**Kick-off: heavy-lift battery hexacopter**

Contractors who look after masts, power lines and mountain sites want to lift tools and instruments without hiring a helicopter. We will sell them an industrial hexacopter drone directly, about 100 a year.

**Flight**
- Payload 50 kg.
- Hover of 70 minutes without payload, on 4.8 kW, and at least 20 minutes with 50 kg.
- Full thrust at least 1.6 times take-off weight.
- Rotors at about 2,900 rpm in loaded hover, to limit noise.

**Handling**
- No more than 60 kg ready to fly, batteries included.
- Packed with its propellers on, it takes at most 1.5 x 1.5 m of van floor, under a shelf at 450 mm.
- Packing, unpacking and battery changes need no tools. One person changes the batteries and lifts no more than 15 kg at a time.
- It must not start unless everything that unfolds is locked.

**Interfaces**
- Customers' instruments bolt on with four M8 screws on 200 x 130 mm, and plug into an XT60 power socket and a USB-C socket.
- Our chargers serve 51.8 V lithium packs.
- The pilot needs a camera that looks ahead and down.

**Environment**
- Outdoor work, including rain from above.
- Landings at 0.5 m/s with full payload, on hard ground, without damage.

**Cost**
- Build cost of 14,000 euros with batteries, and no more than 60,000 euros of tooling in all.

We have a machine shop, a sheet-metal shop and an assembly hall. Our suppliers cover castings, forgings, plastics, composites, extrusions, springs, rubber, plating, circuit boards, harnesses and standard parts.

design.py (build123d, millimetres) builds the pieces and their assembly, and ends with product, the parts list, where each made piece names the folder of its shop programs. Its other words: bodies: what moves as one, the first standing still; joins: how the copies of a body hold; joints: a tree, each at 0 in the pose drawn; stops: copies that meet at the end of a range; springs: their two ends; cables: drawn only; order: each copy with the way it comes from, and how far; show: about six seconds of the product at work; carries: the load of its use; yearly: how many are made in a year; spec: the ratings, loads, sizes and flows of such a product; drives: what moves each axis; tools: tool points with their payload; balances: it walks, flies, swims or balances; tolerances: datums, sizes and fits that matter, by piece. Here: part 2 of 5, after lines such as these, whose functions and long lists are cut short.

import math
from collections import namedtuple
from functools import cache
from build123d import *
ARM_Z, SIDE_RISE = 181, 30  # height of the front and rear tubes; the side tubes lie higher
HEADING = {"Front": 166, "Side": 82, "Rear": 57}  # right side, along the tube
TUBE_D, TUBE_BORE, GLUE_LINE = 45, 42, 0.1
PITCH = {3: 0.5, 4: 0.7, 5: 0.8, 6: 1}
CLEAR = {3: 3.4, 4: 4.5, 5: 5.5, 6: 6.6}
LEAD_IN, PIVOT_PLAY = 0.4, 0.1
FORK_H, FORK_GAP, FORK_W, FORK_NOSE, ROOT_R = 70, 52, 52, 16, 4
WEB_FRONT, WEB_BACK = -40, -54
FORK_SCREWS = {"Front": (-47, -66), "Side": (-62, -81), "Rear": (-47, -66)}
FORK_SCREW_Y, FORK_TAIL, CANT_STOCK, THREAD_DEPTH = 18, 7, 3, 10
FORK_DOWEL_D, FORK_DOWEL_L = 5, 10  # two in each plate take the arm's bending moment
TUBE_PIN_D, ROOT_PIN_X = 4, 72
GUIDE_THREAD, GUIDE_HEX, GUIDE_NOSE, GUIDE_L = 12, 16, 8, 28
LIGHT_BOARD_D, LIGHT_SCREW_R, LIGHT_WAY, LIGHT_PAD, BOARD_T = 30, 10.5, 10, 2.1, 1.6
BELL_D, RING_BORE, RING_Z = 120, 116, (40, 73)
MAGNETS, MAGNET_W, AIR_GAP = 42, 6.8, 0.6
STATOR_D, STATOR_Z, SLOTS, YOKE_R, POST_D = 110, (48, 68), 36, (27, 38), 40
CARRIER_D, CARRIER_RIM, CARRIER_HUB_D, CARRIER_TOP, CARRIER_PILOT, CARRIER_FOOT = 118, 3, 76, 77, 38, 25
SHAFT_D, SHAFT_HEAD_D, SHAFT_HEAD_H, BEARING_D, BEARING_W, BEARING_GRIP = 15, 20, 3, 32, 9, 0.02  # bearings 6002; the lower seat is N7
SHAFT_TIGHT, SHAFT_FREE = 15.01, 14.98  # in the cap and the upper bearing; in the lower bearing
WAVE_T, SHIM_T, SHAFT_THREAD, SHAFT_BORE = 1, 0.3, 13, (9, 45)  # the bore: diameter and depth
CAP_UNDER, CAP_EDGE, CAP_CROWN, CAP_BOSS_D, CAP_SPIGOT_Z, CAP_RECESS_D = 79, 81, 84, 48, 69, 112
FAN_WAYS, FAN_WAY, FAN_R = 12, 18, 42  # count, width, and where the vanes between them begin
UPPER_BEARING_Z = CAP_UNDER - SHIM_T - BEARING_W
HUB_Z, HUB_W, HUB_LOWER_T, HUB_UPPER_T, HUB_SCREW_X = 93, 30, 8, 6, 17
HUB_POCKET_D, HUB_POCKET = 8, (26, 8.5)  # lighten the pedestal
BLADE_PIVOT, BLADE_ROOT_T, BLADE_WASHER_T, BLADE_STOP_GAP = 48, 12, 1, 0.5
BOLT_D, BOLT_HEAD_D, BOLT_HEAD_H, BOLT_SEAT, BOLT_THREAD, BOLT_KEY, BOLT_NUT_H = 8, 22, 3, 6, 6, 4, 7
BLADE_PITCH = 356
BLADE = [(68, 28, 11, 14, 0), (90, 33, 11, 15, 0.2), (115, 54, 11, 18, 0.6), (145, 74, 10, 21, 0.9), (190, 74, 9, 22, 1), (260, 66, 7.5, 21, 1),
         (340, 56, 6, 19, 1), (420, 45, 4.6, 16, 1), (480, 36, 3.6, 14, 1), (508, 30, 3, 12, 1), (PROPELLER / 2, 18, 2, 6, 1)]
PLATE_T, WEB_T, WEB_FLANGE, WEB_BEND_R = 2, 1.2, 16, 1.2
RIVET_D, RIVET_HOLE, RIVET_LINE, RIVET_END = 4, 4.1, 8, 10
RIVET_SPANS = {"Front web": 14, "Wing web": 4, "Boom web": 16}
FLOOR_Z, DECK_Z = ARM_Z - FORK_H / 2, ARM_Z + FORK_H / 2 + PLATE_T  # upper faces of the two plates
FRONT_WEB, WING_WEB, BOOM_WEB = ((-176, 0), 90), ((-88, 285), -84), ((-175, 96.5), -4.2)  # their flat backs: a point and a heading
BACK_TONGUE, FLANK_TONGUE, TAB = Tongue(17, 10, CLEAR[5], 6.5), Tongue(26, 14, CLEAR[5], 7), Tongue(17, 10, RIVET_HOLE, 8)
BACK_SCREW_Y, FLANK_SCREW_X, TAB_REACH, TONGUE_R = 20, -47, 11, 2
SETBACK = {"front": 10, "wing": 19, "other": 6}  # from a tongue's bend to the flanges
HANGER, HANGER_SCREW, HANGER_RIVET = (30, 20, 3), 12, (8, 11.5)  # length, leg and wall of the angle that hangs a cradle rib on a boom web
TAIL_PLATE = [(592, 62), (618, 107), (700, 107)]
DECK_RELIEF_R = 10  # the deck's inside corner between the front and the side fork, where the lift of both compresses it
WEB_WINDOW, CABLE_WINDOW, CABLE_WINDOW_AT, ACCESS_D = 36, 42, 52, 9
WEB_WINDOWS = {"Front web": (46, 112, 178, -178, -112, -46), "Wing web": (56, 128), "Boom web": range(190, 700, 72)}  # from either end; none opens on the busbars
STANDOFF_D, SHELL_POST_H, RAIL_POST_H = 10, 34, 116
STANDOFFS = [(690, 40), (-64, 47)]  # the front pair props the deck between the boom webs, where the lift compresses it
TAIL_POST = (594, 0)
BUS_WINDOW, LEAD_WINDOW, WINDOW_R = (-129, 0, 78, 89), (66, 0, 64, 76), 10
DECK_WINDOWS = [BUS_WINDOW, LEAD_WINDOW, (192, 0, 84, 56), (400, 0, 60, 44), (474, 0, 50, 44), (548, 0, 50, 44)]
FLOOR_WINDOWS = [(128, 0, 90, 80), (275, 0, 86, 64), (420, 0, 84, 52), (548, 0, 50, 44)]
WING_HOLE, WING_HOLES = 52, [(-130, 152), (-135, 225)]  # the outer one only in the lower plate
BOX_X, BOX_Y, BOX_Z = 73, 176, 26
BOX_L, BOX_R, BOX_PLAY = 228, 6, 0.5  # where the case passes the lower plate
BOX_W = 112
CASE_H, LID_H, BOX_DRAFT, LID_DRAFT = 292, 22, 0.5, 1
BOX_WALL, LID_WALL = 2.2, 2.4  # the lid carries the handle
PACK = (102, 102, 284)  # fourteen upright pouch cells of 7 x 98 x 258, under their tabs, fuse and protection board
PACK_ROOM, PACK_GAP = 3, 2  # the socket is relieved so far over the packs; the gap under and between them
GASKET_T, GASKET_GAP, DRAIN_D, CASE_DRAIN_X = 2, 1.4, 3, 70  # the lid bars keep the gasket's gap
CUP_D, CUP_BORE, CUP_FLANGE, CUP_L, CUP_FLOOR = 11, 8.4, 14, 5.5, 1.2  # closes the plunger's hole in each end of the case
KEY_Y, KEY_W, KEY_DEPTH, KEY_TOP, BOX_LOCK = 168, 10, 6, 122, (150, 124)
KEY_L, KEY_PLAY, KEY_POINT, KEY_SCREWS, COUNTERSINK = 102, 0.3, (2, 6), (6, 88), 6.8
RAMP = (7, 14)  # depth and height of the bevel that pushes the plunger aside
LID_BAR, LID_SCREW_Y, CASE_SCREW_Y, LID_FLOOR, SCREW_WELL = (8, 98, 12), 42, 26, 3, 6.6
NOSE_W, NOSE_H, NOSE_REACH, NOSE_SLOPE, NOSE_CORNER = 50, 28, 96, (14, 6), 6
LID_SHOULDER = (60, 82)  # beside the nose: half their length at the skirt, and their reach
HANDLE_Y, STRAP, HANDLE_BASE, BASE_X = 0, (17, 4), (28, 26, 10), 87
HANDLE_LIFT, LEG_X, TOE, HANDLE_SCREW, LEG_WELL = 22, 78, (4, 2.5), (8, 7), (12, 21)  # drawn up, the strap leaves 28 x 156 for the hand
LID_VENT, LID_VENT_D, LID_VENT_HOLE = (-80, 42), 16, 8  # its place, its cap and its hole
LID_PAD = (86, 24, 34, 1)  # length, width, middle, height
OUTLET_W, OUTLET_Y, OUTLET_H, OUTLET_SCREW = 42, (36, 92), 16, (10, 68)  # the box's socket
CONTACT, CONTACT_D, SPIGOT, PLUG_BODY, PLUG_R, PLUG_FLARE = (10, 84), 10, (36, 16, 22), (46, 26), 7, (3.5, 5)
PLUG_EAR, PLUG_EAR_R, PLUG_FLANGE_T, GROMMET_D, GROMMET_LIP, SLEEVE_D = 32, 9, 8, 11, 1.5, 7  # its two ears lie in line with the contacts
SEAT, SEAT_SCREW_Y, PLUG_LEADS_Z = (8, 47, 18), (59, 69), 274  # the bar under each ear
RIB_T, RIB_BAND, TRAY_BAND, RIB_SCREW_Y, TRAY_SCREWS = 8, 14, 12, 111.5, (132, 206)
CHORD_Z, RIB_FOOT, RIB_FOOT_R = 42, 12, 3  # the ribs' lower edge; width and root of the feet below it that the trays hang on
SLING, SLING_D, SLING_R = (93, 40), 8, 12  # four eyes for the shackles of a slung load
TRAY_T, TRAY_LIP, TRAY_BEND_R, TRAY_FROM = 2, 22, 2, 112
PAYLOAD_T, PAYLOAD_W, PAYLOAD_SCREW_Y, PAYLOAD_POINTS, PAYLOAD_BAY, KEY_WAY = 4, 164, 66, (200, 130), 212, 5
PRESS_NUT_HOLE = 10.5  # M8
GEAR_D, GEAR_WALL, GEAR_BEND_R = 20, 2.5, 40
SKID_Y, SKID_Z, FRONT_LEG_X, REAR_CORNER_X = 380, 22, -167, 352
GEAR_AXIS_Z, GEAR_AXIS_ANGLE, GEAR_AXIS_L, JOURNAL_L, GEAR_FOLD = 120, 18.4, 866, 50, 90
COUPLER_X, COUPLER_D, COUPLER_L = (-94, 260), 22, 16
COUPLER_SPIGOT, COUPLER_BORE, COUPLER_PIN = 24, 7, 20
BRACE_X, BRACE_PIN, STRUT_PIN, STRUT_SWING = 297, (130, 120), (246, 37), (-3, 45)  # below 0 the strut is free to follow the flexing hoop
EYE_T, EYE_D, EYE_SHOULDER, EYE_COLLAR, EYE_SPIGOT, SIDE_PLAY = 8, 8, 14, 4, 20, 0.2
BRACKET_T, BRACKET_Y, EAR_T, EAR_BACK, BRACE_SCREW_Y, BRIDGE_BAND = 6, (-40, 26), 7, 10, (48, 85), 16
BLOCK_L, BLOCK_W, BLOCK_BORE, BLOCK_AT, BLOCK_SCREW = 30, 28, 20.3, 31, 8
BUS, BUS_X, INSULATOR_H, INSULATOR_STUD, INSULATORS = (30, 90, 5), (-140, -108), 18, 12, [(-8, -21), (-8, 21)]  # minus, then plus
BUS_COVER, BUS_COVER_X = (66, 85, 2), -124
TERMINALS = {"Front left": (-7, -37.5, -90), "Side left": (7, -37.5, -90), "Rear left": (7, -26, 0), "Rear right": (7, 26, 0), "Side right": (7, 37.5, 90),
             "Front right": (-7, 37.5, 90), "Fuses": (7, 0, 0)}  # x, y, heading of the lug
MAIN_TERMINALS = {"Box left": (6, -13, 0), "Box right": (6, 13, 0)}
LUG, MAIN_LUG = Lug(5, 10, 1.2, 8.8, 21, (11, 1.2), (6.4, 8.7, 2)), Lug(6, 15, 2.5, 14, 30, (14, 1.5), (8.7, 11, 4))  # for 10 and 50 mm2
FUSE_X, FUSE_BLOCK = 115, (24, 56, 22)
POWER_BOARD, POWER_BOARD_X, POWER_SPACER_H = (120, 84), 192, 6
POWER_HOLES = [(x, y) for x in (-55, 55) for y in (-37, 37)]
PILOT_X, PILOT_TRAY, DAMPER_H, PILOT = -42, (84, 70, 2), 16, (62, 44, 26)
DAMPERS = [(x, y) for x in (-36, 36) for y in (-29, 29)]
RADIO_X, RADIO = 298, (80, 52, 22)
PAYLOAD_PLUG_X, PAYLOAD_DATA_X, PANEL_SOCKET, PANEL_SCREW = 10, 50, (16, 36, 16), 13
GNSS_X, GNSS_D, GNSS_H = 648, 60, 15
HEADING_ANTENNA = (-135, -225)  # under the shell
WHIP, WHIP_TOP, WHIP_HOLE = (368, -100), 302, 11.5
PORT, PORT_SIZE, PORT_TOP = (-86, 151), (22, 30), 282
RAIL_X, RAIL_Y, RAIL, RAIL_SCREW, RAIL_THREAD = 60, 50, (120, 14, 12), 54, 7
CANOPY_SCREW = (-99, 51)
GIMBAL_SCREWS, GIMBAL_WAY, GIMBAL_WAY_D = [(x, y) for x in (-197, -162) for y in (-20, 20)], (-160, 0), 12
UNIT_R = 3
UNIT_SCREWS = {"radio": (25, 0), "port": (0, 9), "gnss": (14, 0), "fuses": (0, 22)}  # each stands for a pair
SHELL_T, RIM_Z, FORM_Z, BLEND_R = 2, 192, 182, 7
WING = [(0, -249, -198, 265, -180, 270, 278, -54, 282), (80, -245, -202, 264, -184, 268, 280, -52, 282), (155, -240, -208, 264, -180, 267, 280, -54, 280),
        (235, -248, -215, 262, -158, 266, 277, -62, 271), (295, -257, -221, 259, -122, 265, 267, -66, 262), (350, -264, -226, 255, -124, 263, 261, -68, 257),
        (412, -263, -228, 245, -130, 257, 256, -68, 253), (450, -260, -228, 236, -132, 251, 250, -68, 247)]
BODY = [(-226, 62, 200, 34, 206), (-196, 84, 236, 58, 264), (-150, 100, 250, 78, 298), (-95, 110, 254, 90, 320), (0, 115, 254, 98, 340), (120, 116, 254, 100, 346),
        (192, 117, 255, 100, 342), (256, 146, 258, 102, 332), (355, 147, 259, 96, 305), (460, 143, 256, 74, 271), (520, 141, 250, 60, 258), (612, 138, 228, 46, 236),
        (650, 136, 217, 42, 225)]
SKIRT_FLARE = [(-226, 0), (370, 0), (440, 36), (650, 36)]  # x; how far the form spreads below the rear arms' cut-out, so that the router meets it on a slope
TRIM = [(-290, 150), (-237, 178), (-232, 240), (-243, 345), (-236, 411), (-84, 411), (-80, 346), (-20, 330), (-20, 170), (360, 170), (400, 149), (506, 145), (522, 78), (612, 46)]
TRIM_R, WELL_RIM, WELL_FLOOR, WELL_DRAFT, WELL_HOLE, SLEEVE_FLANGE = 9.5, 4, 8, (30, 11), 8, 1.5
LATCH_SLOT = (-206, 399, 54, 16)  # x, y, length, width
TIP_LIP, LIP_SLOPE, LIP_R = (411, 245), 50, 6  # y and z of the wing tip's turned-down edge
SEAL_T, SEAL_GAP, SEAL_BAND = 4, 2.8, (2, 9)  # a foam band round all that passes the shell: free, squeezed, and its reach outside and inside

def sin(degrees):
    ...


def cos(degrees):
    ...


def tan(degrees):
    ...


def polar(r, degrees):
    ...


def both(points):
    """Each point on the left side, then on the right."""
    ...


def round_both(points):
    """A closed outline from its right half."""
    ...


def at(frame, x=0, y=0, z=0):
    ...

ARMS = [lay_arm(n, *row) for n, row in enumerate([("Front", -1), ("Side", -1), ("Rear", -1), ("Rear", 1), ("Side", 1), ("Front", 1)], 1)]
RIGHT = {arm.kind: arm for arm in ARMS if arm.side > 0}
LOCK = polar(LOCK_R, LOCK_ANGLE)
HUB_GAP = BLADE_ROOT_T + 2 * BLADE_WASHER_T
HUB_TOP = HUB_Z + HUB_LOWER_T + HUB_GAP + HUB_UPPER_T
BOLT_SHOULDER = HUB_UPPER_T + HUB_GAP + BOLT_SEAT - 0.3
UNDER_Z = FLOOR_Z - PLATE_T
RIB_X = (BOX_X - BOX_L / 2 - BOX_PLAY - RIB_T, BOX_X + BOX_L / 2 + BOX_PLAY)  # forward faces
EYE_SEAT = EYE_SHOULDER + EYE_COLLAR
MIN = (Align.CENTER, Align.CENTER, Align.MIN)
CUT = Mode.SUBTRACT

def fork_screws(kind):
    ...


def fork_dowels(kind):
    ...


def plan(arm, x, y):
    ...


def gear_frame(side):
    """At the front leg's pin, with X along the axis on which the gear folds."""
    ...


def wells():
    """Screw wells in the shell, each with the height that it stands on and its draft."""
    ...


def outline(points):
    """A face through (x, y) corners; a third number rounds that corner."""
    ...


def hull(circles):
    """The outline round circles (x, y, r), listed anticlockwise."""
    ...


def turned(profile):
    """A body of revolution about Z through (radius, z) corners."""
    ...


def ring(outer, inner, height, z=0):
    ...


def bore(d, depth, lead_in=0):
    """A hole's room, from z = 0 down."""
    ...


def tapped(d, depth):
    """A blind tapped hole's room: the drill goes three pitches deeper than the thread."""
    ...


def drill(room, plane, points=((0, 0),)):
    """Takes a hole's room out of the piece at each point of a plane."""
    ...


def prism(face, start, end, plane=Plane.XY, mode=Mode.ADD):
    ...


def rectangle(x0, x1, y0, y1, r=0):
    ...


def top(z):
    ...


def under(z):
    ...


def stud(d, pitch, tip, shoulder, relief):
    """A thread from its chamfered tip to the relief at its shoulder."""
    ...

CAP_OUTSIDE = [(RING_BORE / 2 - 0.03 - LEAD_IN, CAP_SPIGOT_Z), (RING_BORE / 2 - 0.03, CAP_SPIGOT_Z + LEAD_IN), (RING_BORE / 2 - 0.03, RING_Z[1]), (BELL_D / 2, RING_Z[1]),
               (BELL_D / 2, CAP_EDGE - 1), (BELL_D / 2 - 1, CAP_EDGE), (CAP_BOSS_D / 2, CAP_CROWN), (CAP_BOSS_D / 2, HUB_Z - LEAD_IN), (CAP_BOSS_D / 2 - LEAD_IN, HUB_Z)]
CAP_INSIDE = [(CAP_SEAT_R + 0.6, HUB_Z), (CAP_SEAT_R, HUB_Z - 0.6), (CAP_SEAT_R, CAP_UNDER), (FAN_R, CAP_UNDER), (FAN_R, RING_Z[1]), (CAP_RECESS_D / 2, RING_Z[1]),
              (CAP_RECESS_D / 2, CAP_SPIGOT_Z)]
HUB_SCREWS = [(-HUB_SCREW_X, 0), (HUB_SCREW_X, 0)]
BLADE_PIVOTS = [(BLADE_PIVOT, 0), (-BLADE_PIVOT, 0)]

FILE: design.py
SHAFT = [(0, HUB_Z + SHAFT_HEAD_H), (SHAFT_HEAD_D / 2 - 0.02 - LEAD_IN, HUB_Z + SHAFT_HEAD_H), (SHAFT_HEAD_D / 2 - 0.02, HUB_Z + SHAFT_HEAD_H - LEAD_IN), (SHAFT_HEAD_D / 2 - 0.02, HUB_Z),
         (SHAFT_TIGHT / 2, HUB_Z), (SHAFT_TIGHT / 2, UPPER_BEARING_Z), (SHAFT_FREE / 2, UPPER_BEARING_Z - 2), (SHAFT_FREE / 2, CARRIER_FOOT + 0.6), (SHAFT_FREE / 2 - 0.6, CARRIER_FOOT),
         (0, CARRIER_FOOT)]


@cache
def make_bell_cap():
    """Closed against rain. Its underside is a radial fan for either sense: it draws air up through the stator and throws it out over the magnet ring."""
    with BuildPart() as part:
        add(turned(CAP_OUTSIDE + CAP_INSIDE))
        with BuildSketch(top(CAP_SPIGOT_Z)):
            with PolarLocations(BELL_D / 2, FAN_WAYS):
                Rectangle(2 * (BELL_D / 2 - FAN_R + 3), FAN_WAY)
        extrude(amount=CAP_UNDER - CAP_SPIGOT_Z, mode=CUT)
        drill(bore(6, HUB_Z - CAP_UNDER), top(HUB_Z), HUB_SCREWS)
    return part.part


@cache
def make_motor_shaft():
    """Its head centres the hub and takes the thrust from the cap; the washer on its foot hands that to the lower bearing."""
    with BuildPart() as part:
        add(turned(SHAFT))
        drill(tapped(6, SHAFT_THREAD), under(CARRIER_FOOT))
        drill(bore(*SHAFT_BORE), top(HUB_Z + SHAFT_HEAD_H))
    return part.part


def hub_outline():
    return hull([(-BLADE_PIVOT, 0, HUB_W / 2), (BLADE_PIVOT, 0, HUB_W / 2)])


PEDESTAL = BLADE_PIVOT - HUB_W / 2 - BLADE_STOP_GAP
HUB_POCKETS = both([(end * HUB_POCKET[0], HUB_POCKET[1]) for end in (-1, 1)])


@cache
def make_lower_hub():
    """The pedestal spaces the plates; its corners end the blades' fold."""
    with BuildPart() as part:
        prism(hub_outline(), 0, HUB_LOWER_T)
        prism(rectangle(-PEDESTAL, PEDESTAL, -HUB_W / 2, HUB_W / 2), HUB_LOWER_T, HUB_LOWER_T + HUB_GAP)
        drill(bore(SHAFT_HEAD_D, HUB_TOP - HUB_Z, LEAD_IN), under(0))
        drill(bore(HUB_POCKET_D, HUB_GAP), top(HUB_LOWER_T + HUB_GAP), HUB_POCKETS)
        drill(bore(CLEAR[6], HUB_TOP - HUB_Z), under(0), HUB_SCREWS)
        drill(bore(BOLT_D, BOLT_SEAT, LEAD_IN), top(HUB_LOWER_T), BLADE_PIVOTS)
        drill(bore(CLEAR[BOLT_THREAD], HUB_LOWER_T), top(HUB_LOWER_T), BLADE_PIVOTS)
    return part.part


@cache
def make_upper_hub():
    with BuildPart() as part:
        prism(hub_outline(), 0, HUB_UPPER_T)
        drill(bore(CLEAR[6], HUB_UPPER_T), top(HUB_UPPER_T), HUB_SCREWS)
        drill(bore(BOLT_D, HUB_UPPER_T, LEAD_IN), top(HUB_UPPER_T), BLADE_PIVOTS)
    return part.part


BOLT_END = HUB_Z - HUB_TOP - BOLT_NUT_H - 1
BOLT_STUD = stud(BOLT_THREAD, PITCH[BOLT_THREAD], BOLT_END, -BOLT_SHOULDER, 1.5)
BOLT = [(0, BOLT_HEAD_H), (BOLT_HEAD_D / 2 - 3, BOLT_HEAD_H), (BOLT_HEAD_D / 2, 1.2), (BOLT_HEAD_D / 2, 0), (BOLT_D / 2 - 0.02, 0), (BOLT_D / 2 - 0.02, 0.3 - BOLT_SHOULDER),
        (BOLT_D / 2 - 0.3, -BOLT_SHOULDER), *BOLT_STUD[::-1], (0, BOLT_END)]


@cache
def make_blade_bolt():
    with BuildPart() as part:
        add(turned(BOLT))
        with BuildSketch(top(BOLT_HEAD_H)):
            RegularPolygon(BOLT_KEY / 2, 6, major_radius=False)
        extrude(amount=-BOLT_KEY, mode=CUT)
        drill(bore(BOLT_KEY + 0.1, BOLT_KEY + 1), top(BOLT_HEAD_H))
    return part.part


def blade_section(radius, spin):
    """An oval at the root that becomes a cambered aerofoil, set to the pitch."""
    _, chord, thick, lead, share = between(BLADE, radius)
    twist, points = share * math.degrees(math.atan(BLADE_PITCH / (2 * math.pi * radius))), []
    for k in range(15):
        turn = 22 + 316 * k / 14
        u, side = (1 + cos(turn)) / (1 + cos(22)), sin(turn)
        back, up = chord * u - lead, thick / 2 * side * (1 + share * (0.35 - 0.95 * u)) + 0.14 * share * chord * u * (1 - u)
        points.append((radius - BLADE_PIVOT, spin * (-back * cos(twist) - up * sin(twist)), up * cos(twist) - back * sin(twist)))
    return Wire([Edge.make_spline(points, parameters=list(range(15))), Edge.make_line(points[-1], points[0])])


@cache
def blade(spin):
    """A bought carbon blade, about its pivot. Neighbouring rotors take opposite hands, or the aircraft could not hold its heading."""
    first, last, r = BLADE[0][0], BLADE[-1][0], HUB_W / 2
    with BuildPart() as part:
        add(Solid.make_loft([blade_section(first + (last - first) * k / 24, spin) for k in range(25)]))
        prism(hull([(0, 0, r), (24, -r, 0), (24, r, 0)]), -BLADE_ROOT_T / 2, BLADE_ROOT_T / 2)
        drill(bore(BOLT_D + 0.05, BLADE_ROOT_T), top(BLADE_ROOT_T / 2))
    return part.part


@cache
def stator():
    """Bought wound: a yoke with six round holes through it, and a coil on each tooth."""
    (low, high), r = STATOR_Z, STATOR_D / 2
    with BuildPart() as part:
        with BuildSketch(top(low)):
            Circle(r)
            Circle(r - 1.5, mode=CUT)
            with PolarLocations(r, SLOTS, 180 / SLOTS):
                Rectangle(5, 2, mode=CUT)
            with PolarLocations((YOKE_R[1] + r) / 2 - 1, SLOTS):
                Rectangle(r - YOKE_R[1] + 0.5, 3.6)
            Circle(YOKE_R[1])
            Circle(POST_D / 2, mode=CUT)
        extrude(amount=high - low)
        with PolarLocations(YOKE_R[0] + 1.5, 6):
            add(Pos(0, 0, high) * bore(9, high - low), mode=CUT)
        with PolarLocations((YOKE_R[1] + r) / 2 - 0.5, SLOTS):
            with Locations((0, 0, (low + high) / 2)):
                Box(r - YOKE_R[1] - 4, 6.4, high - low + 6)
    return part.part


@cache
def magnet_ring():
    with BuildPart() as part:
        add(ring(BELL_D, RING_BORE, RING_Z[1] - RING_Z[0], RING_Z[0]))
        with BuildSketch(top(STATOR_Z[0])):
            with PolarLocations(STATOR_D / 2 + AIR_GAP + 1.5, MAGNETS):
                Rectangle(3, MAGNET_W)
        extrude(amount=STATOR_Z[1] - STATOR_Z[0])
    return part.part


# ---------------------------------------------------------------- shell


def smooth(points, count):
    """Points along the cubic B-spline that a control polygon steers, from its first corner to its last."""
    points = [Vector(p) for p in points]
    points = [2 * points[0] - points[1], *points, 2 * points[-1] - points[-2]]
    out, spans = [], len(points) - 3
    for k in range(count):
        span = min(k * spans // (count - 1), spans - 1)
        t = k * spans / (count - 1) - span
        weights = ((1 - t) ** 3, 3 * t**3 - 6 * t**2 + 4, -3 * t**3 + 3 * t**2 + 3 * t + 1, t**3)
        out.append(sum((p * (w / 6) for p, w in zip(points[span:], weights)), Vector()))
    return out


def between(rows, x):
    """The row at x, on curves through the given rows that never overshoot them."""
    rates = [[(v - u) / (b[0] - a[0]) for u, v in zip(a, b)] for a, b in zip(rows, rows[1:])]
    slopes = [rates[0], *([2 * p * q / (p + q) if p * q > 0 else 0 for p, q in zip(a, b)] for a, b in zip(rates, rates[1:])), rates[-1]]
    k = max([0, *(k for k in range(len(rows) - 1) if rows[k][0] <= x)])
    h = rows[k + 1][0] - rows[k][0]
    t = (x - rows[k][0]) / h
    return [(1 + 2 * t) * (1 - t) ** 2 * a + t * (1 - t) ** 2 * h * p + t * t * (3 - 2 * t) * b + t * t * (t - 1) * h * q for a, b, p, q in zip(rows[k], rows[k + 1], slopes[k], slopes[k + 1])]


def wing_section(y):
    _, front, xs, zs, xc, zc, zk, xt, zt = between([(-r[0], *r[1:]) for r in WING[:0:-1]] + WING, y)
    corners = [(front - 5, FORM_Z), (front + 0.3 * (xs - front), FORM_Z + 0.4 * (zs - FORM_Z)), (xs - 8, zs - 0.16 * (zs - FORM_Z)), (xs + 4, zs + 1), (xc, zc), (xc + 12, zk),
               (xt - 22, zt + 2), (xt - 2, zt - 0.04 * (zt - FORM_Z)), (xt + 3, FORM_Z + 0.55 * (zt - FORM_Z)), (xt + 8, FORM_Z)]
    return smooth([(x, y, z) for x, z in corners], 37)


def body_section(x):
    _, rim, hip, wide, crown = between(BODY, x)
    ledge = rim - 8 - wide
    half = [(rim + 1 + between(SKIRT_FLARE, x)[1], FORM_Z), (rim - 3, FORM_Z + 0.55 * (hip - FORM_Z)), (rim - 7, hip - 0.08 * (hip - FORM_Z)), (rim - 8 - 0.4 * ledge, hip + 1),
            (wide, hip + 0.06 * (crown - hip) + 2), (0.88 * wide, hip + 0.66 * (crown - hip) + 2), (0.55 * wide, crown)]
    return smooth([(x, y, z) for y, z in [*half, (0, crown + 2), *((-y, z) for y, z in reversed(half))]], 43)


def lofted(section, start, end, count, axis, wall):
    """A body through sections square to an axis; with a wall, the room inside it."""
    faces = []
    for k in range(count):
        s = start + (end - start) * k / (count - 1)
        points, ahead, behind = section(s), section(s + 1), section(s - 1)
        if wall:
            inward = [axis.cross(points[min(i + 1, len(points) - 1)] - points[max(i - 1, 0)]).normalized() for i in range(len(points))]
            points = [p + n * (wall * math.hypot(1, (a - b).dot(n) / 2)) for p, n, a, b in zip(points, inward, ahead, behind)]
        faces.append(Face(Wire([Edge.make_spline(points, parameters=list(range(len(points)))), Edge.make_line(points[-1], points[0])])))
    return Solid.make_loft([face.outer_wire() for face in faces])


@cache
def wing_and_body(wall):
    return (lofted(wing_section, -WING[-1][0], WING[-1][0], 39, Vector(0, 1, 0), wall), lofted(body_section, BODY[0][0] + 2 * wall, BODY[-1][0], 38, Vector(1, 0, 0), wall))


@cache
def crease():
    """Points where wing and fuselage meet, from the rim toward the nose: each with its heading and the two faces' normals."""
    wing, body = wing_and_body(0)
    edge = max((edge for edge in (wing + body).edges() if abs(edge.center().Y) < 1 and edge.center().Z > RIM_Z), key=lambda edge: edge.length)
    faces = [solid.faces().sort_by(SortBy.AREA)[-1] for solid in (wing, body)]
    return [(edge @ share, edge % share, *(face.normal_at(edge @ share) for face in faces)) for share in ((k + 0.1) / 64 for k in range(26))]


def blend(wall):
    """A strip that eases the crease on one side, and runs out as that flattens."""
    sections = []
    for k, (point, along, a, b) in enumerate(crease(), 1):
        out, height = (a + b).normalized(), BLEND_R / cos(a.get_angle(b) / 2) - BLEND_R - 0.4 if k < len(crease()) else -SHELL_T
        middle, across = point + out * (height - wall), along.cross(out) * BLEND_R
        sections.append(Wire.make_polygon([middle - across, middle + across, middle - out * (BLEND_R - 1)]))
    return Solid.make_loft(sections)


def well(draft, wall):
    floor = WELL_FLOOR + wall * (1 - sin(draft)) / cos(draft)
    return turned([(0, 0), (floor, 0, SHELL_T + wall), (floor + 50 * math.tan(math.radians(draft)), 50), (0, 50)])


def tipped(wing, wall):
    """The wing with both tips turned down."""
    (y, z), rise, drop = TIP_LIP, 30, 60
    z -= wall / cos(LIP_SLOPE)
    corners = [(y - rise, z + rise * tan(LIP_SLOPE)), (y + drop, z - drop * tan(LIP_SLOPE)), (y + drop, z + rise * tan(LIP_SLOPE))]
    with BuildPart(mode=Mode.PRIVATE) as part:
        add(wing)
        for side in (-1, 1):
            prism(outline([(side * u, v) for u, v in corners]), WING[-1][1] - rise, 0, Plane.YZ, CUT)
        fillet([edge for edge in part.edges().filter_by(GeomType.BSPLINE) if abs(edge.center().Y) > y - rise and edge.center().Z > z], LIP_R - wall)
    return part.part


@cache
def skin(wall):
    """Wing and fuselage as one body with its screw wells: the shell's outside, or with a wall the form that it is drawn over."""
    wing, body = wing_and_body(wall)
    with BuildPart() as part:
        add([tipped(wing, wall), body])
        add([blend(wall), blend(wall).mirror(Plane.XZ)])
        add([Pos(x, y, z + SHELL_T - wall) * well(draft, wall) for x, y, z, draft in wells()], mode=CUT)
        fillet([edge for edge in part.edges(Select.LAST).filter_by(GeomType.BSPLINE) if any(math.dist(tuple(edge.center()), row[:3]) < 50 for row in wells())], WELL_RIM - wall)
    return part.part


def shell_outline():
    """Cut short at the arms' roots, where they swing."""
    return outline([(*p, TRIM_R) for p in round_both(TRIM)])


def shell_windows():
    with BuildSketch(mode=Mode.PRIVATE) as sketch:
        for centre, size, r in (((BOX_X, BOX_Y - CONTACT[1]), PLUG_BODY, PLUG_R), ((RAIL_X, RAIL_Y), RAIL, 1), (PORT, PORT_SIZE, UNIT_R)):
            with Locations(*both([centre])):
                RectangleRounded(size[0] + 2 * SEAL_GAP, size[1] + 2 * SEAL_GAP, r + SEAL_GAP)
        with Locations(*both([LATCH_SLOT[:2]])):
            SlotOverall(*LATCH_SLOT[2:], rotation=90)
    return sketch.faces()


@cache
def make_shell():
    with BuildPart() as part:
        add(skin(0))
        prism(shell_outline(), RIM_Z, 2 * RIM_Z, mode=Mode.INTERSECT)
        add(skin(SHELL_T), mode=CUT)
        add([Solid.extrude(top(RIM_Z) * window, (0, 0, RIM_Z)) for window in shell_windows()] + [Pos(x, y, z + 5) * bore(WELL_HOLE, 10) for x, y, z, _ in wells()]
            + [Pos(*WHIP, WHIP_TOP) * bore(WHIP_HOLE, WHIP_TOP - DECK_Z)], mode=CUT)
    return part.part


# ---------------------------------------------------------------- frame, 7075 sheet here

WebEnd = namedtuple("WebEnd", "corner holes tongue setback")


def moved(point, distance, heading):
    return tuple(Vector(point) + Vector(polar(distance, heading)))[:2]


def crossing(a, b):
    """Where two lines of the plan meet; each is a point and a heading."""
    return moved(a[0], (Vector(b[0]) - Vector(a[0])).cross(Vector(polar(1, b[1]))).Z / sin(b[1] - a[1]), a[1])


def along_boom(outward):
    """A line so far outboard of the right boom web's back."""
    return moved(BOOM_WEB[0], outward, BOOM_WEB[1] + 90), BOOM_WEB[1]


def web_end(back, seat, tongue, setback="other"):
    """seat: the line of the tongue's back; on a fork, its point is that of the screws."""
    corner = crossing(back, seat)
    return WebEnd(corner, moved(corner, TAB_REACH, seat[1]) if tongue is TAB else seat[0], tongue, SETBACK[setback])


def mirrored(end):
    return WebEnd(*both(end[:2])[:2], *end[2:])


FRONT_END = web_end(FRONT_WEB, (plan(RIGHT["Front"], WEB_BACK - WEB_T, BACK_SCREW_Y), HEADING["Front"] - 90), BACK_TONGUE, "front")
WING_ENDS = [web_end(WING_WEB, (plan(RIGHT["Side"], FLANK_SCREW_X, -FORK_W / 2), HEADING["Side"]), FLANK_TONGUE), web_end(WING_WEB, along_boom(WEB_T), TAB, "wing")]
BOOM_ENDS = [web_end(BOOM_WEB, FRONT_WEB, TAB), web_end(BOOM_WEB, (plan(RIGHT["Rear"], FLANK_SCREW_X, FORK_W / 2), HEADING["Rear"]), FLANK_TONGUE)]
WEBS = {"Front web": [[FRONT_END, mirrored(FRONT_END)]], **{name: [[mirrored(end) for end in ends], ends] for name, ends in (("Wing web", WING_ENDS), ("Boom web", BOOM_ENDS))}}
HANGER_POINTS = [crossing(along_boom(-HANGER_SCREW), ((x + RIB_T / 2, 0), 90)) for x in RIB_X]
HANGERS = [Pos(x, side * y, FLOOR_Z) * Rot(0, 0, 90 + side * (90 + BOOM_WEB[1])) * Pos(0, -HANGER_SCREW, 0) for side in (-1, 1) for x, y in HANGER_POINTS]
HANGER_HOLES = [Pos(k * HANGER_RIVET[0], HANGER[2], HANGER_RIVET[1]) * Rot(-90, 0, 0) for k in (-1, 1)]


def web_frame(ends):
    """X along the web, Z from its back toward the flanges' edges; those of the right side are turned over."""
    (x0, y0), (x1, y1) = (end.corner for end in ends)
    return Pos(x0, y0, ARM_Z) * Rot(0, 0, math.degrees(math.atan2(y1 - y0, x1 - x0))) * Rot(-90 if min(y0, y1) > 0 else 90, 0, 0)


def web_length(name):
    """From bend to bend."""
    return math.dist(*(end.corner for end in WEBS[name][0]))


def flange_ends(name):
    first, last = WEBS[name][0]
    return first.setback, web_length(name) - last.setback


def tongues(name):
    """Each end of a web: its place with X outward, the angle by which its tongue turns toward the flanges' side, how far out its holes lie, and the end itself."""
    for place, end in zip((Rot(0, 0, 180), Pos(web_length(name), 0, 0)), WEBS[name][0]):
        x, _, z = at((web_frame(WEBS[name][0]) * place).inverse(), *end.holes, ARM_Z)
        yield place, math.degrees(math.atan2(z, x)), math.hypot(x, z), end


def fixings(tongue):
    """The holes in all tongues of one kind: on the back, Z toward the flanges' side."""
    return [web_frame(ends) * place * Rot(0, -turn, 0) * Pos(reach, k * tongue.spread, 0) for name, copies in WEBS.items() for ends in copies
            for place, turn, reach, end in tongues(name) if end.tongue is tongue for k in (-1, 1)]


def web_rivets(name):
    """From the web's first end; the gimbal lies under the middle of the front web."""
    spans, (start, end) = RIVET_SPANS[name], flange_ends(name)
    return [start + RIVET_END + (end - start - 2 * RIVET_END) * k / spans for k in range(spans + 1) if name != "Front web" or 2 * k != spans]

def web_holes(name):
    """x, y and size of the windows in its back, and of the holes for its neighbours' rivets, which serve either side."""
    rivets = [tab * Pos(0, 0, -WEB_T) for tab in fixings(TAB)] + [hanger * hole * Pos(0, 0, -HANGER[2] - WEB_T) for hanger in HANGERS for hole in HANGER_HOLES]
    seen = [(web_frame(ends).inverse() * rivet).position for ends in WEBS[name] for rivet in rivets]
    mates = sorted({(round(p.X, 2), round(p.Y, 2), RIVET_HOLE) for p in seen if abs(p.Z - WEB_T / 2) < WEB_T and 0 < p.X < web_length(name)})
    return [(x % web_length(name), 0, WEB_WINDOW) for x in WEB_WINDOWS[name]] + [(CABLE_WINDOW_AT, 0, CABLE_WINDOW)] * (name == "Boom web") + mates


def cable_window(side):
    """The first window of a boom web, on its inner face: the leads of the front and side arm pass here."""
    return web_frame(WEBS["Boom web"][side > 0]) * Pos(CABLE_WINDOW_AT, 0, 0)


def tongue_root(end):
    """The rounded corners where a tongue leaves the web at the flanges' ends."""
    x, half = -end.setback, end.tongue.half
    return outline(round_both([(x - 1, half + TONGUE_R + 1), (x, half + TONGUE_R + 1), (x, half, TONGUE_R), (x + TONGUE_R + 0.5, half)]))


def web(name):
    """A folded channel, riveted to both plates; its tongues are screwed to the forks and riveted to its neighbours."""
    outer, inner = FORK_H / 2, FORK_H / 2 - WEB_T
    half = [(outer, 0, WEB_BEND_R + WEB_T), (outer, WEB_FLANGE), (inner, WEB_FLANGE), (inner, WEB_T, WEB_BEND_R)]
    with BuildPart() as part:
        prism(outline(half + [(-p[0], *p[1:]) for p in reversed(half)]), *flange_ends(name), Plane.YZ)
        for place, turn, reach, end in tongues(name):
            tip, back_r, face_r = polar(reach + end.tongue.edge, turn), WEB_BEND_R + WEB_T * (turn > 0), WEB_BEND_R + WEB_T * (turn < 0)
            section = [(-end.setback, 0), (0, 0, back_r), tip, moved(tip, WEB_T, turn + 90), (-WEB_T * tan(turn / 2), WEB_T, face_r), (-end.setback, WEB_T)]
            prism(outline(section), -end.tongue.half, end.tongue.half, Plane(place * Plane.XZ.location))
            prism(tongue_root(end), 0, WEB_T, Plane(place))
            drill(bore(end.tongue.hole, WEB_T), Plane(place * Rot(0, -turn, 0)).offset(WEB_T), both([(reach, end.tongue.spread)]))
        for x, y, d in web_holes(name):
            drill(bore(d, WEB_T), top(WEB_T), [(x, y)])
        drill(bore(RIVET_HOLE, FORK_H), Plane.XZ.offset(outer), [(x, RIVET_LINE) for x in web_rivets(name)])
    return part.part


@cache
def make_rib_hanger():
    """Its foot is screwed through the floor into a cradle rib, and its upright leg riveted to a boom web."""
    length, leg, wall = HANGER
    with BuildPart() as part:
        prism(outline([(0, 0), (leg, 0), (leg, wall), (wall, wall), (wall, leg), (0, leg)]), -length / 2, length / 2, Plane.YZ)
        drill(bore(CLEAR[5], wall), top(wall), [(0, HANGER_SCREW)])
        for hole in HANGER_HOLES:
            drill(bore(RIVET_HOLE, wall), Plane(hole))
    return part.part


@cache
def make_front_web():
    return web("Front web")


@cache
def make_wing_web():
    return web("Wing web")


@cache
def make_boom_web():
    return web("Boom web")


def pair(centre, offset):
    return [(centre[0] + k * offset[0], centre[1] + k * offset[1]) for k in (-1, 1)]


def window(x, y, length, width, inset=0):
    return rectangle(x - length / 2 + inset, x + length / 2 - inset, y - width / 2 + inset, y + width / 2 - inset, WINDOW_R - inset)


def frame_plate(edge, holes, windows, more):
    """edge: its right half; holes: points by diameter; windows: (x, y, length, width), mirrored off the middle; more: other openings."""
    openings = [window(x, v, a, b) for x, y, a, b in windows for v in {y, -y}] + more
    holes = {**holes, RIVET_HOLE: RIVETS, FORK_DOWEL_D: DOWEL_HOLES}
    rims = [face.outer_wire() for face in openings] + [Pos(p) * Wire.make_circle(d / 2) for d, points in holes.items() for p in points]
    with BuildPart() as part:
        prism(Face(outline(edge + [(p[0], -p[1], *p[2:]) for p in reversed(edge)]).outer_wire(), rims), 0, PLATE_T)
    return part.part


def wing_tip(side_fork_end, r=1):
    """The plates' edge round the flanges of the right front and side forks; r rounds the corner between them, beside the side fork."""
    front, side, half = RIGHT["Front"], RIGHT["Side"], FORK_W / 2 + 1
    return [plan(front, WEB_FRONT - 0.5, half), (*plan(front, WEB_FRONT - 0.5, -half), 3), (*plan(front, min(FORK_SCREWS["Front"]) - FORK_TAIL, -half), 3),
            (*plan(side, side_fork_end, FORK_W / 2 + r), r), (*plan(side, side_fork_end, -half), 3)]


FORK_HOLES = [plan(arm, *p) for arm in ARMS for p in fork_screws(arm.kind)]
DOWEL_HOLES = [plan(arm, *p) for arm in ARMS for p in fork_dowels(arm.kind)]
RIVETS = [tuple(at(web_frame(ends), x, 0, RIVET_LINE)[:2]) for name, copies in WEBS.items() for ends in copies for x in web_rivets(name)]
FRAME_POSTS = both(STANDOFFS) + [TAIL_POST]
DECK_POSTS = both([CANOPY_SCREW])
PLUG_POINTS = both(pair((BOX_X, BOX_Y - CONTACT[1]), (PLUG_EAR, 0)))
SEAT_SCREWS = both([(x, y) for x, _ in PLUG_POINTS[:2] for y in SEAT_SCREW_Y])
RAIL_POSTS = both(pair((RAIL_X, RAIL_Y), (RAIL_SCREW, 0)))
RIB_SCREWS = both([(x + RIB_T / 2, RIB_SCREW_Y) for x in RIB_X])
BLOCK_SCREWS = [tuple(at(gear_frame(side), GEAR_AXIS_L + BLOCK_AT + x)[:2]) for side in (-1, 1) for x in (-BLOCK_SCREW, BLOCK_SCREW)]
BRIDGE_X = BRACE_X - EYE_T / 2 - SIDE_PLAY - RIB_T  # forward face
BRACE_SCREWS = both([(BRIDGE_X + RIB_T / 2, y) for y in BRACE_SCREW_Y])
BUS_POSTS = [[(middle + x, y) for x, y in INSULATORS] for middle in BUS_X]
BOARD_POSTS = [(POWER_BOARD_X + x, y) for x, y in POWER_HOLES]
PANEL_SCREWS = both([(PAYLOAD_PLUG_X, PANEL_SCREW), (PAYLOAD_DATA_X, PANEL_SCREW)])
PILOT_POSTS = [(PILOT_X + x, y) for x, y in DAMPERS]
PORT_SCREWS = both(pair(PORT, UNIT_SCREWS["port"]))
DECK_UNIT_SCREWS = PILOT_POSTS + BOARD_POSTS + PORT_SCREWS + pair((RADIO_X, 0), UNIT_SCREWS["radio"]) + pair((FUSE_X, 0), UNIT_SCREWS["fuses"]) + [WHIP]
ANTENNAS = [(GNSS_X, 0), HEADING_ANTENNA]
GNSS_SCREWS = [p for centre in ANTENNAS for p in pair(centre, UNIT_SCREWS["gnss"])]
REAR_ARMS = [arm for arm in ARMS if arm.kind == "Rear"]


@cache
def make_lower_plate():
    """Its horns carry the cradle ribs; a driver passes it on the way to the deck's screws."""
    ahead, behind, inner, horn = RIB_X[0] + RIB_T, RIB_X[1], BOX_Y - BOX_W / 2 - BOX_PLAY, KEY_Y + 6
    bay = [(ahead, horn, 2), (ahead, inner, BOX_R + BOX_PLAY), (behind, inner, 2), (behind, horn, 2), (behind + 12, horn, 6)]
    edge = [(-204, 50, 80), (-197, 160, 200), (-213, 322, 6), *wing_tip(WEB_FRONT), (-70, 288), (-62, 215, 60), *bay, (212, 99, 20), (320, 99, 10), (365, 74, 40), (590, 58, 20), (640, 108, 20),
            (706, 116, 10)]
    locks = [hull([(*plan(arm, 0, 0), 11), (*plan(arm, LOCK[0], arm.turn * LOCK[1]), 11)]) for arm in REAR_ARMS]
    sockets = [rectangle(x - 5, x + 5, -8.5, 8.5, 2) for x in (PAYLOAD_PLUG_X, PAYLOAD_DATA_X)]
    holes = {CLEAR[5]: FORK_HOLES + FRAME_POSTS + RIB_SCREWS + both(HANGER_POINTS) + BLOCK_SCREWS + BRACE_SCREWS + sum(BUS_POSTS, []), CLEAR[3]: PANEL_SCREWS + GIMBAL_SCREWS,
             ACCESS_D: GNSS_SCREWS[:2] + PILOT_POSTS + PORT_SCREWS, GIMBAL_WAY_D: [GIMBAL_WAY], WING_HOLE: both(WING_HOLES)}
    return frame_plate(edge, holes, FLOOR_WINDOWS, locks + sockets)


@cache
def make_upper_plate():
    x, y = WHIP[0], -WHIP[1]
    edge = [(-193, 318), *wing_tip(WEB_BACK - 0.5, DECK_RELIEF_R), (-70, 288), (-51, 104, 10), (x - 22, 75, 8), (x - 10, y + 9, 8), (x + 10, y + 9, 8), (x + 22, 72, 8), (570, 58, 20),
            *[(*p, 10) for p in TAIL_PLATE]]
    holes = {CLEAR[5]: FORK_HOLES + FRAME_POSTS + DECK_POSTS + RAIL_POSTS + SEAT_SCREWS, CLEAR[3]: DECK_UNIT_SCREWS + GNSS_SCREWS, 18: [plan(arm, 0, 0) for arm in REAR_ARMS],
             WING_HOLE: both(WING_HOLES[:1])}
    return frame_plate(edge, holes, DECK_WINDOWS, [])


def post(height):
    r = STANDOFF_D / 2
    with BuildPart() as part:
        add(turned([(0, 0), (r - LEAD_IN, 0), (r, LEAD_IN), (r, height - LEAD_IN), (r - LEAD_IN, height), (0, height)]))
        drill(tapped(5, THREAD_DEPTH), top(height))
        drill(tapped(5, THREAD_DEPTH), under(0))
    return part.part


@cache
def make_standoff():
    return post(FORK_H)


@cache
def make_rail_post():
    return post(RAIL_POST_H)


POST_STUD = stud(5, PITCH[5], -THREAD_DEPTH, 0, 1.5)


@cache
def make_shell_post():
    with BuildPart() as part:
        with BuildSketch():
            RegularPolygon(STANDOFF_D / 2, 6, major_radius=False)
        extrude(amount=SHELL_POST_H)
        add(turned([(0, -THREAD_DEPTH), *POST_STUD, (0, 0)]))
        drill(tapped(5, THREAD_DEPTH), top(SHELL_POST_H))
    return part.part


RAIL_TAPS = (-24, 0, 24)


@cache
def make_top_rail():
    """The upward interface: three M4 for sensors, blind so that no rain runs through."""
    with BuildPart() as part:
        Box(*RAIL, align=MIN)
        drill(bore(CLEAR[5], RAIL[2]), top(RAIL[2]), pair((0, 0), (RAIL_SCREW, 0)))
        drill(tapped(4, RAIL_THREAD), top(RAIL[2]), [(x, 0) for x in RAIL_TAPS])
    return part.part


RIB_THROUGH = [*(y for _, y in HANGER_POINTS), PAYLOAD_SCREW_Y]  # the hangers of the front and of the rear rib, and the payload board


@cache
def make_cradle_rib():
    """Drawn flat, x across the aircraft and y up from the floor. It carries trays and payload board, and its lower chord ties the two struts together."""
    (y, z), band, chord = STRUT_PIN, UNDER_Z - RIB_BAND, CHORD_Z + TRAY_BAND
    feet = [corner for u, v in ((x - RIB_FOOT / 2, x + RIB_FOOT / 2) for x in TRAY_SCREWS) for corner in ((u, CHORD_Z, RIB_FOOT_R), (u, BOX_Z), (v, BOX_Z), (v, CHORD_Z, RIB_FOOT_R))]
    half = [*feet, (y - 16, CHORD_Z, 3), (y - 10, z - 11, 6), (y + 11, z - 11, 10), (y + 11, z + 12, 10), (y - 8, z + 18, 10), (KEY_Y + 4, UNDER_Z, 4)]
    with BuildPart() as part:
        with BuildSketch():
            add(outline(half + [(-p[0], *p[1:]) for p in reversed(half)]))
            add(rectangle(-PAYLOAD_BAY / 2, PAYLOAD_BAY / 2, chord, band, 6), mode=CUT)
            for side in (-1, 1):
                add(hull([(side * SLING[0] + SLING_R + 5, CHORD_Z, 0), (side * SLING[0], chord - 1, 0), (side * SLING[0] - SLING_R - 5, CHORD_Z, 0), (side * SLING[0], SLING[1], SLING_R)]))
                add(outline([(side * p[0], *p[1:]) for p in ((117, band - 2, 5), (117, chord, 5), (y - 19, chord, 4), (BOX_LOCK[0] + 24, BOX_LOCK[1] - 12, 6),
                                                                (BOX_LOCK[0] - 13, BOX_LOCK[1] - 12, 5), (BOX_LOCK[0] - 13, band - 2, 5))]), mode=CUT)
        extrude(amount=RIB_T)
        drill(bore(EYE_D, RIB_T), top(RIB_T), pair((0, z), (y, 0)))
        drill(bore(SLING_D, RIB_T), top(RIB_T), pair((0, SLING[1]), (SLING[0], 0)))
        drill(bore(GUIDE_THREAD, RIB_T), top(RIB_T), pair((0, BOX_LOCK[1]), (BOX_LOCK[0], 0)))
        drill(bore(3, RIB_T), top(RIB_T), [(side * KEY_Y, CHORD_Z + z) for side in (-1, 1) for z in KEY_SCREWS])
        for places, height, up, room in ((RIB_THROUGH, UNDER_Z, 1, bore(5, RIB_BAND)), ((RIB_SCREW_Y,), UNDER_Z, 1, tapped(5, THREAD_DEPTH)),
                                         ((PAYLOAD_SCREW_Y,), CHORD_Z, -1, bore(KEY_WAY, TRAY_BAND)), (TRAY_SCREWS, BOX_Z, -1, tapped(5, THREAD_DEPTH))):
            drill(room, Plane((0, height, RIB_T / 2), x_dir=(1, 0, 0), z_dir=(0, up, 0)), [(side * p, 0) for p in places for side in (-1, 1)])
    return part.part


@cache
def make_box_key():
    """Guides a battery box all the way down to its plug; it tapers as the case's keyway does."""
    (point, lead), foot = KEY_POINT, KEY_W / 2 - KEY_PLAY + BOX_FLARE * (BOX_Z + KEY_TOP - CHORD_Z)
    half = [(foot, 0), (foot - BOX_FLARE * (KEY_L - lead), KEY_L - lead), (point, KEY_L)]
    with BuildPart() as part:
        prism(outline(half + [(-x, y) for x, y in reversed(half)]), 0, KEY_DEPTH)
        drill(bore(CLEAR[3], KEY_DEPTH, (COUNTERSINK - CLEAR[3]) / 2), top(KEY_DEPTH), [(0, y) for y in KEY_SCREWS])
    return part.part


RIB_SPAN = RIB_X[1] - RIB_X[0]
TRAY_EDGE = BOX_Y + BOX_W / 2  # inner face of the lip


def tray_floor(edge):
    """The tray's flat, out to y = edge: two ears lie under the ribs' feet."""
    ear, lip = (RIB_SPAN + RIB_T) / 2 + 3, BOX_L / 2
    with BuildSketch(mode=Mode.PRIVATE) as sketch:
        half = [(ear, TRAY_FROM, 5), (ear, TRAY_SCREWS[1] + 10, 4), (lip, TRAY_SCREWS[1] + 10, 2), (lip, edge)]
        add(outline(half + [(-p[0], *p[1:]) for p in reversed(half)]))
        add([rectangle(*x, TRAY_FROM + 22, TRAY_EDGE - 22, 12) for x in ((-96, -44), (-32, 32), (44, 96))], mode=CUT)
        with Locations(*[(side * RIB_SPAN / 2, y) for side in (-1, 1) for y in TRAY_SCREWS]):
            Circle(CLEAR[5] / 2, mode=CUT)
    return sketch.face()


@cache
def make_battery_tray():
    start = TRAY_EDGE - TRAY_BEND_R
    with BuildPart() as part:
        prism(tray_floor(start), 0, TRAY_T)
        prism(outline([(start - 1, 0), (TRAY_EDGE + TRAY_T, 0, TRAY_BEND_R + TRAY_T), (TRAY_EDGE + TRAY_T, TRAY_LIP), (TRAY_EDGE, TRAY_LIP), (TRAY_EDGE, TRAY_T, TRAY_BEND_R), (start - 1, TRAY_T)]),
              -BOX_L / 2, BOX_L / 2, Plane.YZ)
    return part.part


PAYLOAD_NUTS = both(pair((0, PAYLOAD_POINTS[1] / 2), (PAYLOAD_POINTS[0] / 2, 0)))


@cache
def make_payload_board():
    """Four M8 press nuts are its load points; the plugs of the payload pass through its window."""
    with BuildPart() as part:
        with BuildSketch():
            RectangleRounded(RIB_SPAN + 16, PAYLOAD_W, 8)
            RectangleRounded(PAYLOAD_POINTS[0] + 4, PAYLOAD_POINTS[1] - 26, 20, mode=CUT)
            with Locations(*PAYLOAD_NUTS):
                Circle(PRESS_NUT_HOLE / 2, mode=CUT)
            with GridLocations(RIB_SPAN, 2 * PAYLOAD_SCREW_Y, 2, 2):
                Circle(CLEAR[5] / 2, mode=CUT)
        extrude(amount=PAYLOAD_T)
    return part.part


@cache
def make_busbar():
    with BuildPart() as part:
        with BuildSketch():
            RectangleRounded(*BUS[:2], 4)
        extrude(amount=BUS[2])
        drill(bore(CLEAR[5], BUS[2]), top(BUS[2]), INSULATORS)
        for lug, terminals in ((LUG, TERMINALS), (MAIN_LUG, MAIN_TERMINALS)):
            drill(bore(lug.nut[0], BUS[2]), top(BUS[2]), [t[:2] for t in terminals.values()])
    return part.part


@cache
def make_bus_cover():
    """Lies over both bars, under the deck's window."""
    with BuildPart() as part:
        with BuildSketch():
            RectangleRounded(*BUS_COVER[:2], WINDOW_R)
        extrude(amount=BUS_COVER[2])
        drill(bore(CLEAR[5], BUS_COVER[2]), top(BUS_COVER[2]), [(x - BUS_COVER_X, y) for x, y in BUS_POSTS[0]])
    return part.part


@cache
def make_power_board():
    with BuildPart() as part:
        Box(*POWER_BOARD, BOARD_T, align=MIN)
        drill(bore(3.2, BOARD_T), top(BOARD_T), POWER_HOLES)
    return part.part


@cache
def make_pilot_tray():
    with BuildPart() as part:
        with BuildSketch():
            RectangleRounded(*PILOT_TRAY[:2], 6)
        extrude(amount=PILOT_TRAY[2])
        drill(bore(CLEAR[3], PILOT_TRAY[2]), top(PILOT_TRAY[2]), DAMPERS)
    return part.part


# ---------------------------------------------------------------- battery box; its +Y faces the fuselage


BOX_FLARE = math.tan(math.radians(BOX_DRAFT))
CASE_RIM, PACK_Z, PACK_X = CASE_H - GASKET_GAP, BOX_WALL + PACK_GAP, (PACK[0] + PACK_GAP) / 2
MOUTH = [size / 2 + BOX_FLARE * (CASE_RIM - KEY_TOP) for size in (BOX_L, BOX_W)]  # half length and half width where case and lid meet
CASE_SCREW_X, CASE_SCREW_Z = MOUTH[0] - BOX_FLARE * (LID_BAR[2] / 2 - GASKET_GAP), CASE_H - LID_BAR[2] / 2
LID_BAR_X = CASE_SCREW_X - BOX_WALL - LID_BAR[0] / 2 - 0.03
LID_SCREWS = both([(end * LID_BAR_X, LID_SCREW_Y) for end in (-1, 1)])
OUTLET_HOLES = pair((0, OUTLET_SCREW[1]), (OUTLET_SCREW[0], 0))
BASE_HOLES = both([HANDLE_SCREW])
HANDLE_HOLES = [(end * (BASE_X + x), HANDLE_Y + y) for end in (-1, 1) for x, y in BASE_HOLES]
CUP_Y, CUP_Z = BOX_Y - BOX_LOCK[0], BOX_LOCK[1] - BOX_Z
CUP_X = BOX_L / 2 - BOX_FLARE * (KEY_TOP - CUP_Z) - BOX_WALL - GLUE_LINE
CASE_DRAINS = pair((0, 0), (CASE_DRAIN_X, 0))
CASE_HOLES = [(CUP_D, CUP_Y, CUP_Z), *((CLEAR[3], y, CASE_SCREW_Z) for y in (-CASE_SCREW_Y, CASE_SCREW_Y))]  # through both ends


def drafted(face, start, end, draft, mode=Mode.ADD):
    """Narrows from start toward end."""
    extrude(top(start) * face, abs(end - start), dir=(0, 0, math.copysign(1, end - start)), taper=draft, mode=mode)


def mouth(inset):
    x, y = (half - inset for half in MOUTH)
    return rectangle(-x, x, -y, y, BOX_R + 2 - inset)


def case_body(inset):
    """The case with a ramp and a keyway in each end, or with an inset the room in it."""
    key, wide, floor = BOX_Y - KEY_Y, KEY_W / 2 + BOX_FLARE * KEY_TOP + inset, BOX_L / 2 - KEY_DEPTH - BOX_FLARE * KEY_TOP - inset
    toe = BOX_L / 2 - BOX_FLARE * KEY_TOP - RAMP[0] - inset * math.hypot(*RAMP) / RAMP[1]
    with BuildPart(mode=Mode.PRIVATE) as part:
        drafted(mouth(inset), CASE_RIM, inset, BOX_DRAFT)
        fillet(part.faces().sort_by(Axis.Z)[0].edges(), BOX_WALL + 0.4 - inset)
        for end in (-1, 1):
            prism(outline([(end * toe, 0), (end * (toe + 2 * RAMP[0]), 0), (end * (toe + 2 * RAMP[0]), 2 * RAMP[1])]), -BOX_W, BOX_W, Plane.XZ, CUT)
            drafted(rectangle(*sorted((end * floor, end * (BOX_L / 2 + 20))), key - wide, key + wide, 1.5 + inset), 0, KEY_TOP + inset, BOX_DRAFT, CUT)
    return part.part


@cache
def make_battery_case():
    with BuildPart() as part:
        add(case_body(0))
        add(case_body(BOX_WALL), mode=CUT)
        for d, y, z in CASE_HOLES:
            drill(bore(d, 2 * BOX_L), Plane.YZ.offset(BOX_L), [(y, z)])
        drill(bore(DRAIN_D, BOX_WALL), top(BOX_WALL), CASE_DRAINS)
    return part.part


CUP = [(CUP_D / 2 - GLUE_LINE / 2, BOX_WALL), (CUP_D / 2 - GLUE_LINE / 2, 0), (CUP_FLANGE / 2, 0), (CUP_FLANGE / 2, -CUP_L)]


@cache
def make_lock_cup():
    """Bonded into the case from inside, it takes the plunger and keeps rain out."""
    with BuildPart() as part:
        add(turned([(0, BOX_WALL), *CUP, (0, -CUP_L)]))
        drill(bore(CUP_BORE, BOX_WALL + CUP_L - CUP_FLOOR), top(BOX_WALL))
    return part.part


@cache
def make_lid_gasket():
    """Self-adhesive sponge on the case's rim, as thick as it is free."""
    with BuildPart() as part:
        prism(mouth(0), 0, GASKET_T)
        prism(mouth(BOX_WALL), 0, GASKET_T, mode=CUT)
    return part.part


def lid_body(inset):
    """The lid with its nose, the shoulders beside that, and two closed wells for the handle's legs; or with an inset the room in them."""
    half, reach, root, high = NOSE_W / 2 - inset, NOSE_REACH - inset, MOUTH[1] - (0 if inset else 2), NOSE_H - inset
    long, wide = (size / 2 + inset for size in LEG_WELL)
    far, run = LID_SHOULDER[1], (LID_SHOULDER[0] - NOSE_W / 2) / (LID_SHOULDER[1] - MOUTH[1])
    tip = NOSE_W / 2 - inset * math.hypot(1, run)
    shoulder = [(tip + run * (far - root), root, 1), (tip, far)]
    with BuildPart(mode=Mode.PRIVATE) as nose:
        drafted(outline([(-half, root), (half, root), (half, reach, NOSE_CORNER - inset), (-half, reach, NOSE_CORNER - inset)]), 0, high, LID_DRAFT)
        drafted(outline(shoulder + [(-p[0], *p[1:]) for p in reversed(shoulder)]), 0, LID_H - inset, LID_DRAFT)
        prism(outline([(reach - NOSE_SLOPE[0], high), (reach + 1, high - NOSE_SLOPE[1]), (reach + 1, high)]), -NOSE_W, NOSE_W, Plane.YZ, CUT)
    with BuildPart(mode=Mode.PRIVATE) as part:
        drafted(mouth(inset), 0, LID_H - inset, LID_DRAFT)
        chamfer(part.faces().sort_by(Axis.Z)[-1].edges(), 1.5 - inset / 2)
        for end in (-1, 1):
            drafted(Pos(end * (LEG_X + STRAP[1]), HANDLE_Y) * rectangle(-long, long, -wide, wide, 1.5 + inset), LID_H, LID_WALL - inset, LID_DRAFT, CUT)
        add(nose.part)
    return part.part


def lid_pins():
    """The rooms of the lid's screws, from above."""
    lean, r = math.tan(math.radians(BOX_DRAFT)), SCREW_WELL / 2
    return [Pos(point) * turned([(0, floor - LID_FLOOR), (CLEAR[3] / 2, floor - LID_FLOOR), (CLEAR[3] / 2, floor), (r, floor), (r + lean * (high - floor), high), (0, high)])
            for points, floor, high in ((LID_SCREWS, LID_FLOOR, LID_H), (OUTLET_HOLES, OUTLET_H + LID_FLOOR, NOSE_H)) for point in points]


@cache
def make_battery_lid():
    """The socket lies under its nose, and closes the notch in its skirt."""
    r, (long, wide, middle, high) = SCREW_WELL / 2 + 2, LID_PAD
    with BuildPart() as part:
        add(lid_body(0))
        with BuildPart(mode=CUT):
            add(lid_body(LID_WALL))
            for x, y in LID_SCREWS:
                drafted(hull([(x, y, r + 0.3), (x + math.copysign(10, x), y, r + 0.3)]), LID_H, 0, BOX_DRAFT, CUT)
            for x, y in OUTLET_HOLES:
                drafted(Pos(x, y) * Face(Wire.make_circle(r + 0.2)), NOSE_H, OUTLET_H, BOX_DRAFT, CUT)
        drafted(rectangle(-OUTLET_W / 2 - 0.5, OUTLET_W / 2 + 0.5, OUTLET_Y[0], MOUTH[1] + 2), 0, OUTLET_H, BOX_DRAFT, CUT)
        drafted(rectangle(-long / 2, long / 2, middle - wide / 2, middle + wide / 2, 3), LID_H, LID_H + high, 3 * LID_DRAFT)
        add(lid_pins(), mode=CUT)
        drill(bore(CLEAR[4], LID_H), top(LID_H), HANDLE_HOLES)
        drill(bore(LID_VENT_HOLE, LID_H), top(LID_H), [LID_VENT])
    return part.part


SEAT_MIDDLE = BOX_Y - CONTACT[1] + PLUG_EAR_R - SEAT[1] / 2
SEAT_TAPS = [(BOX_Y - CONTACT[1] - SEAT_MIDDLE, SEAT[2], 1), *((y - SEAT_MIDDLE, 0, -1) for y in SEAT_SCREW_Y)]  # y, z, and the way that the hole faces


@cache
def make_plug_seat():
    """Stands on the deck over the boom web, and takes the mating force from one ear of a battery plug."""
    with BuildPart() as part:
        Box(*SEAT, align=MIN)
        for y, z, up in SEAT_TAPS:
            drill(tapped(5, THREAD_DEPTH), Plane((0, y, z), z_dir=(0, 0, up)))
    return part.part


@cache
def make_lid_bar():
    """Screwed into the case's mouth, it takes the lid's screws."""
    with BuildPart() as part:
        Box(*LID_BAR)
        drill(bore(3, LID_BAR[2]), top(LID_BAR[2] / 2), both([(0, LID_SCREW_Y)]))
        drill(bore(3, LID_BAR[0]), Plane.YZ.offset(LID_BAR[0] / 2), pair((0, 0), (CASE_SCREW_Y, 0)))
    return part.part




def bent_tube(corners, pin):
    """pin: the middle of its cross pin."""
    with BuildPart(mode=Mode.PRIVATE) as part:
        with BuildLine() as path:
            FilletPolyline(*corners, radius=GEAR_BEND_R)
        with BuildSketch(Plane(corners[0], z_dir=Vector(corners[1]) - Vector(corners[0]))):
            Circle(GEAR_D / 2)
            Circle(GEAR_D / 2 - GEAR_WALL, mode=CUT)
        sweep(path=path.wire())
        drill(bore(TUBE_PIN_D, 2 * GEAR_D), Plane(Vector(pin) + (0, GEAR_D, 0), z_dir=(0, 1, 0)))
    return part.part


FRONT_LEG = [(0, 0, GEAR_AXIS_Z - EYE_SEAT - SKID_Z), (0, 0, 0), (COUPLER_X[0] - COUPLER_L / 2 - FRONT_LEG_X, 0, 0)]
SKID_ENDS = (COUPLER_X[0] + COUPLER_L / 2, COUPLER_X[1] - COUPLER_L / 2)
SPLICE_X = [x + end * COUPLER_PIN for x in COUPLER_X for end in (-1, 1)]  # the cross pins: front leg, skid, skid, rear leg
FRONT_LEG_PIN = (SPLICE_X[0] - FRONT_LEG_X, 0, 0)


def rear_leg_corners(side):
    """From the skid up to the journal, which lies on the fold's axis."""
    return [(COUPLER_X[1] + COUPLER_L / 2, side * SKID_Y, SKID_Z), (REAR_CORNER_X, side * SKID_Y, SKID_Z), *(tuple(at(gear_frame(side), GEAR_AXIS_L + x)) for x in (0, JOURNAL_L))]


def rear_leg_pin(side):
    return SPLICE_X[3], side * SKID_Y, SKID_Z


@cache
def make_front_leg():
    return bent_tube(FRONT_LEG, FRONT_LEG_PIN)
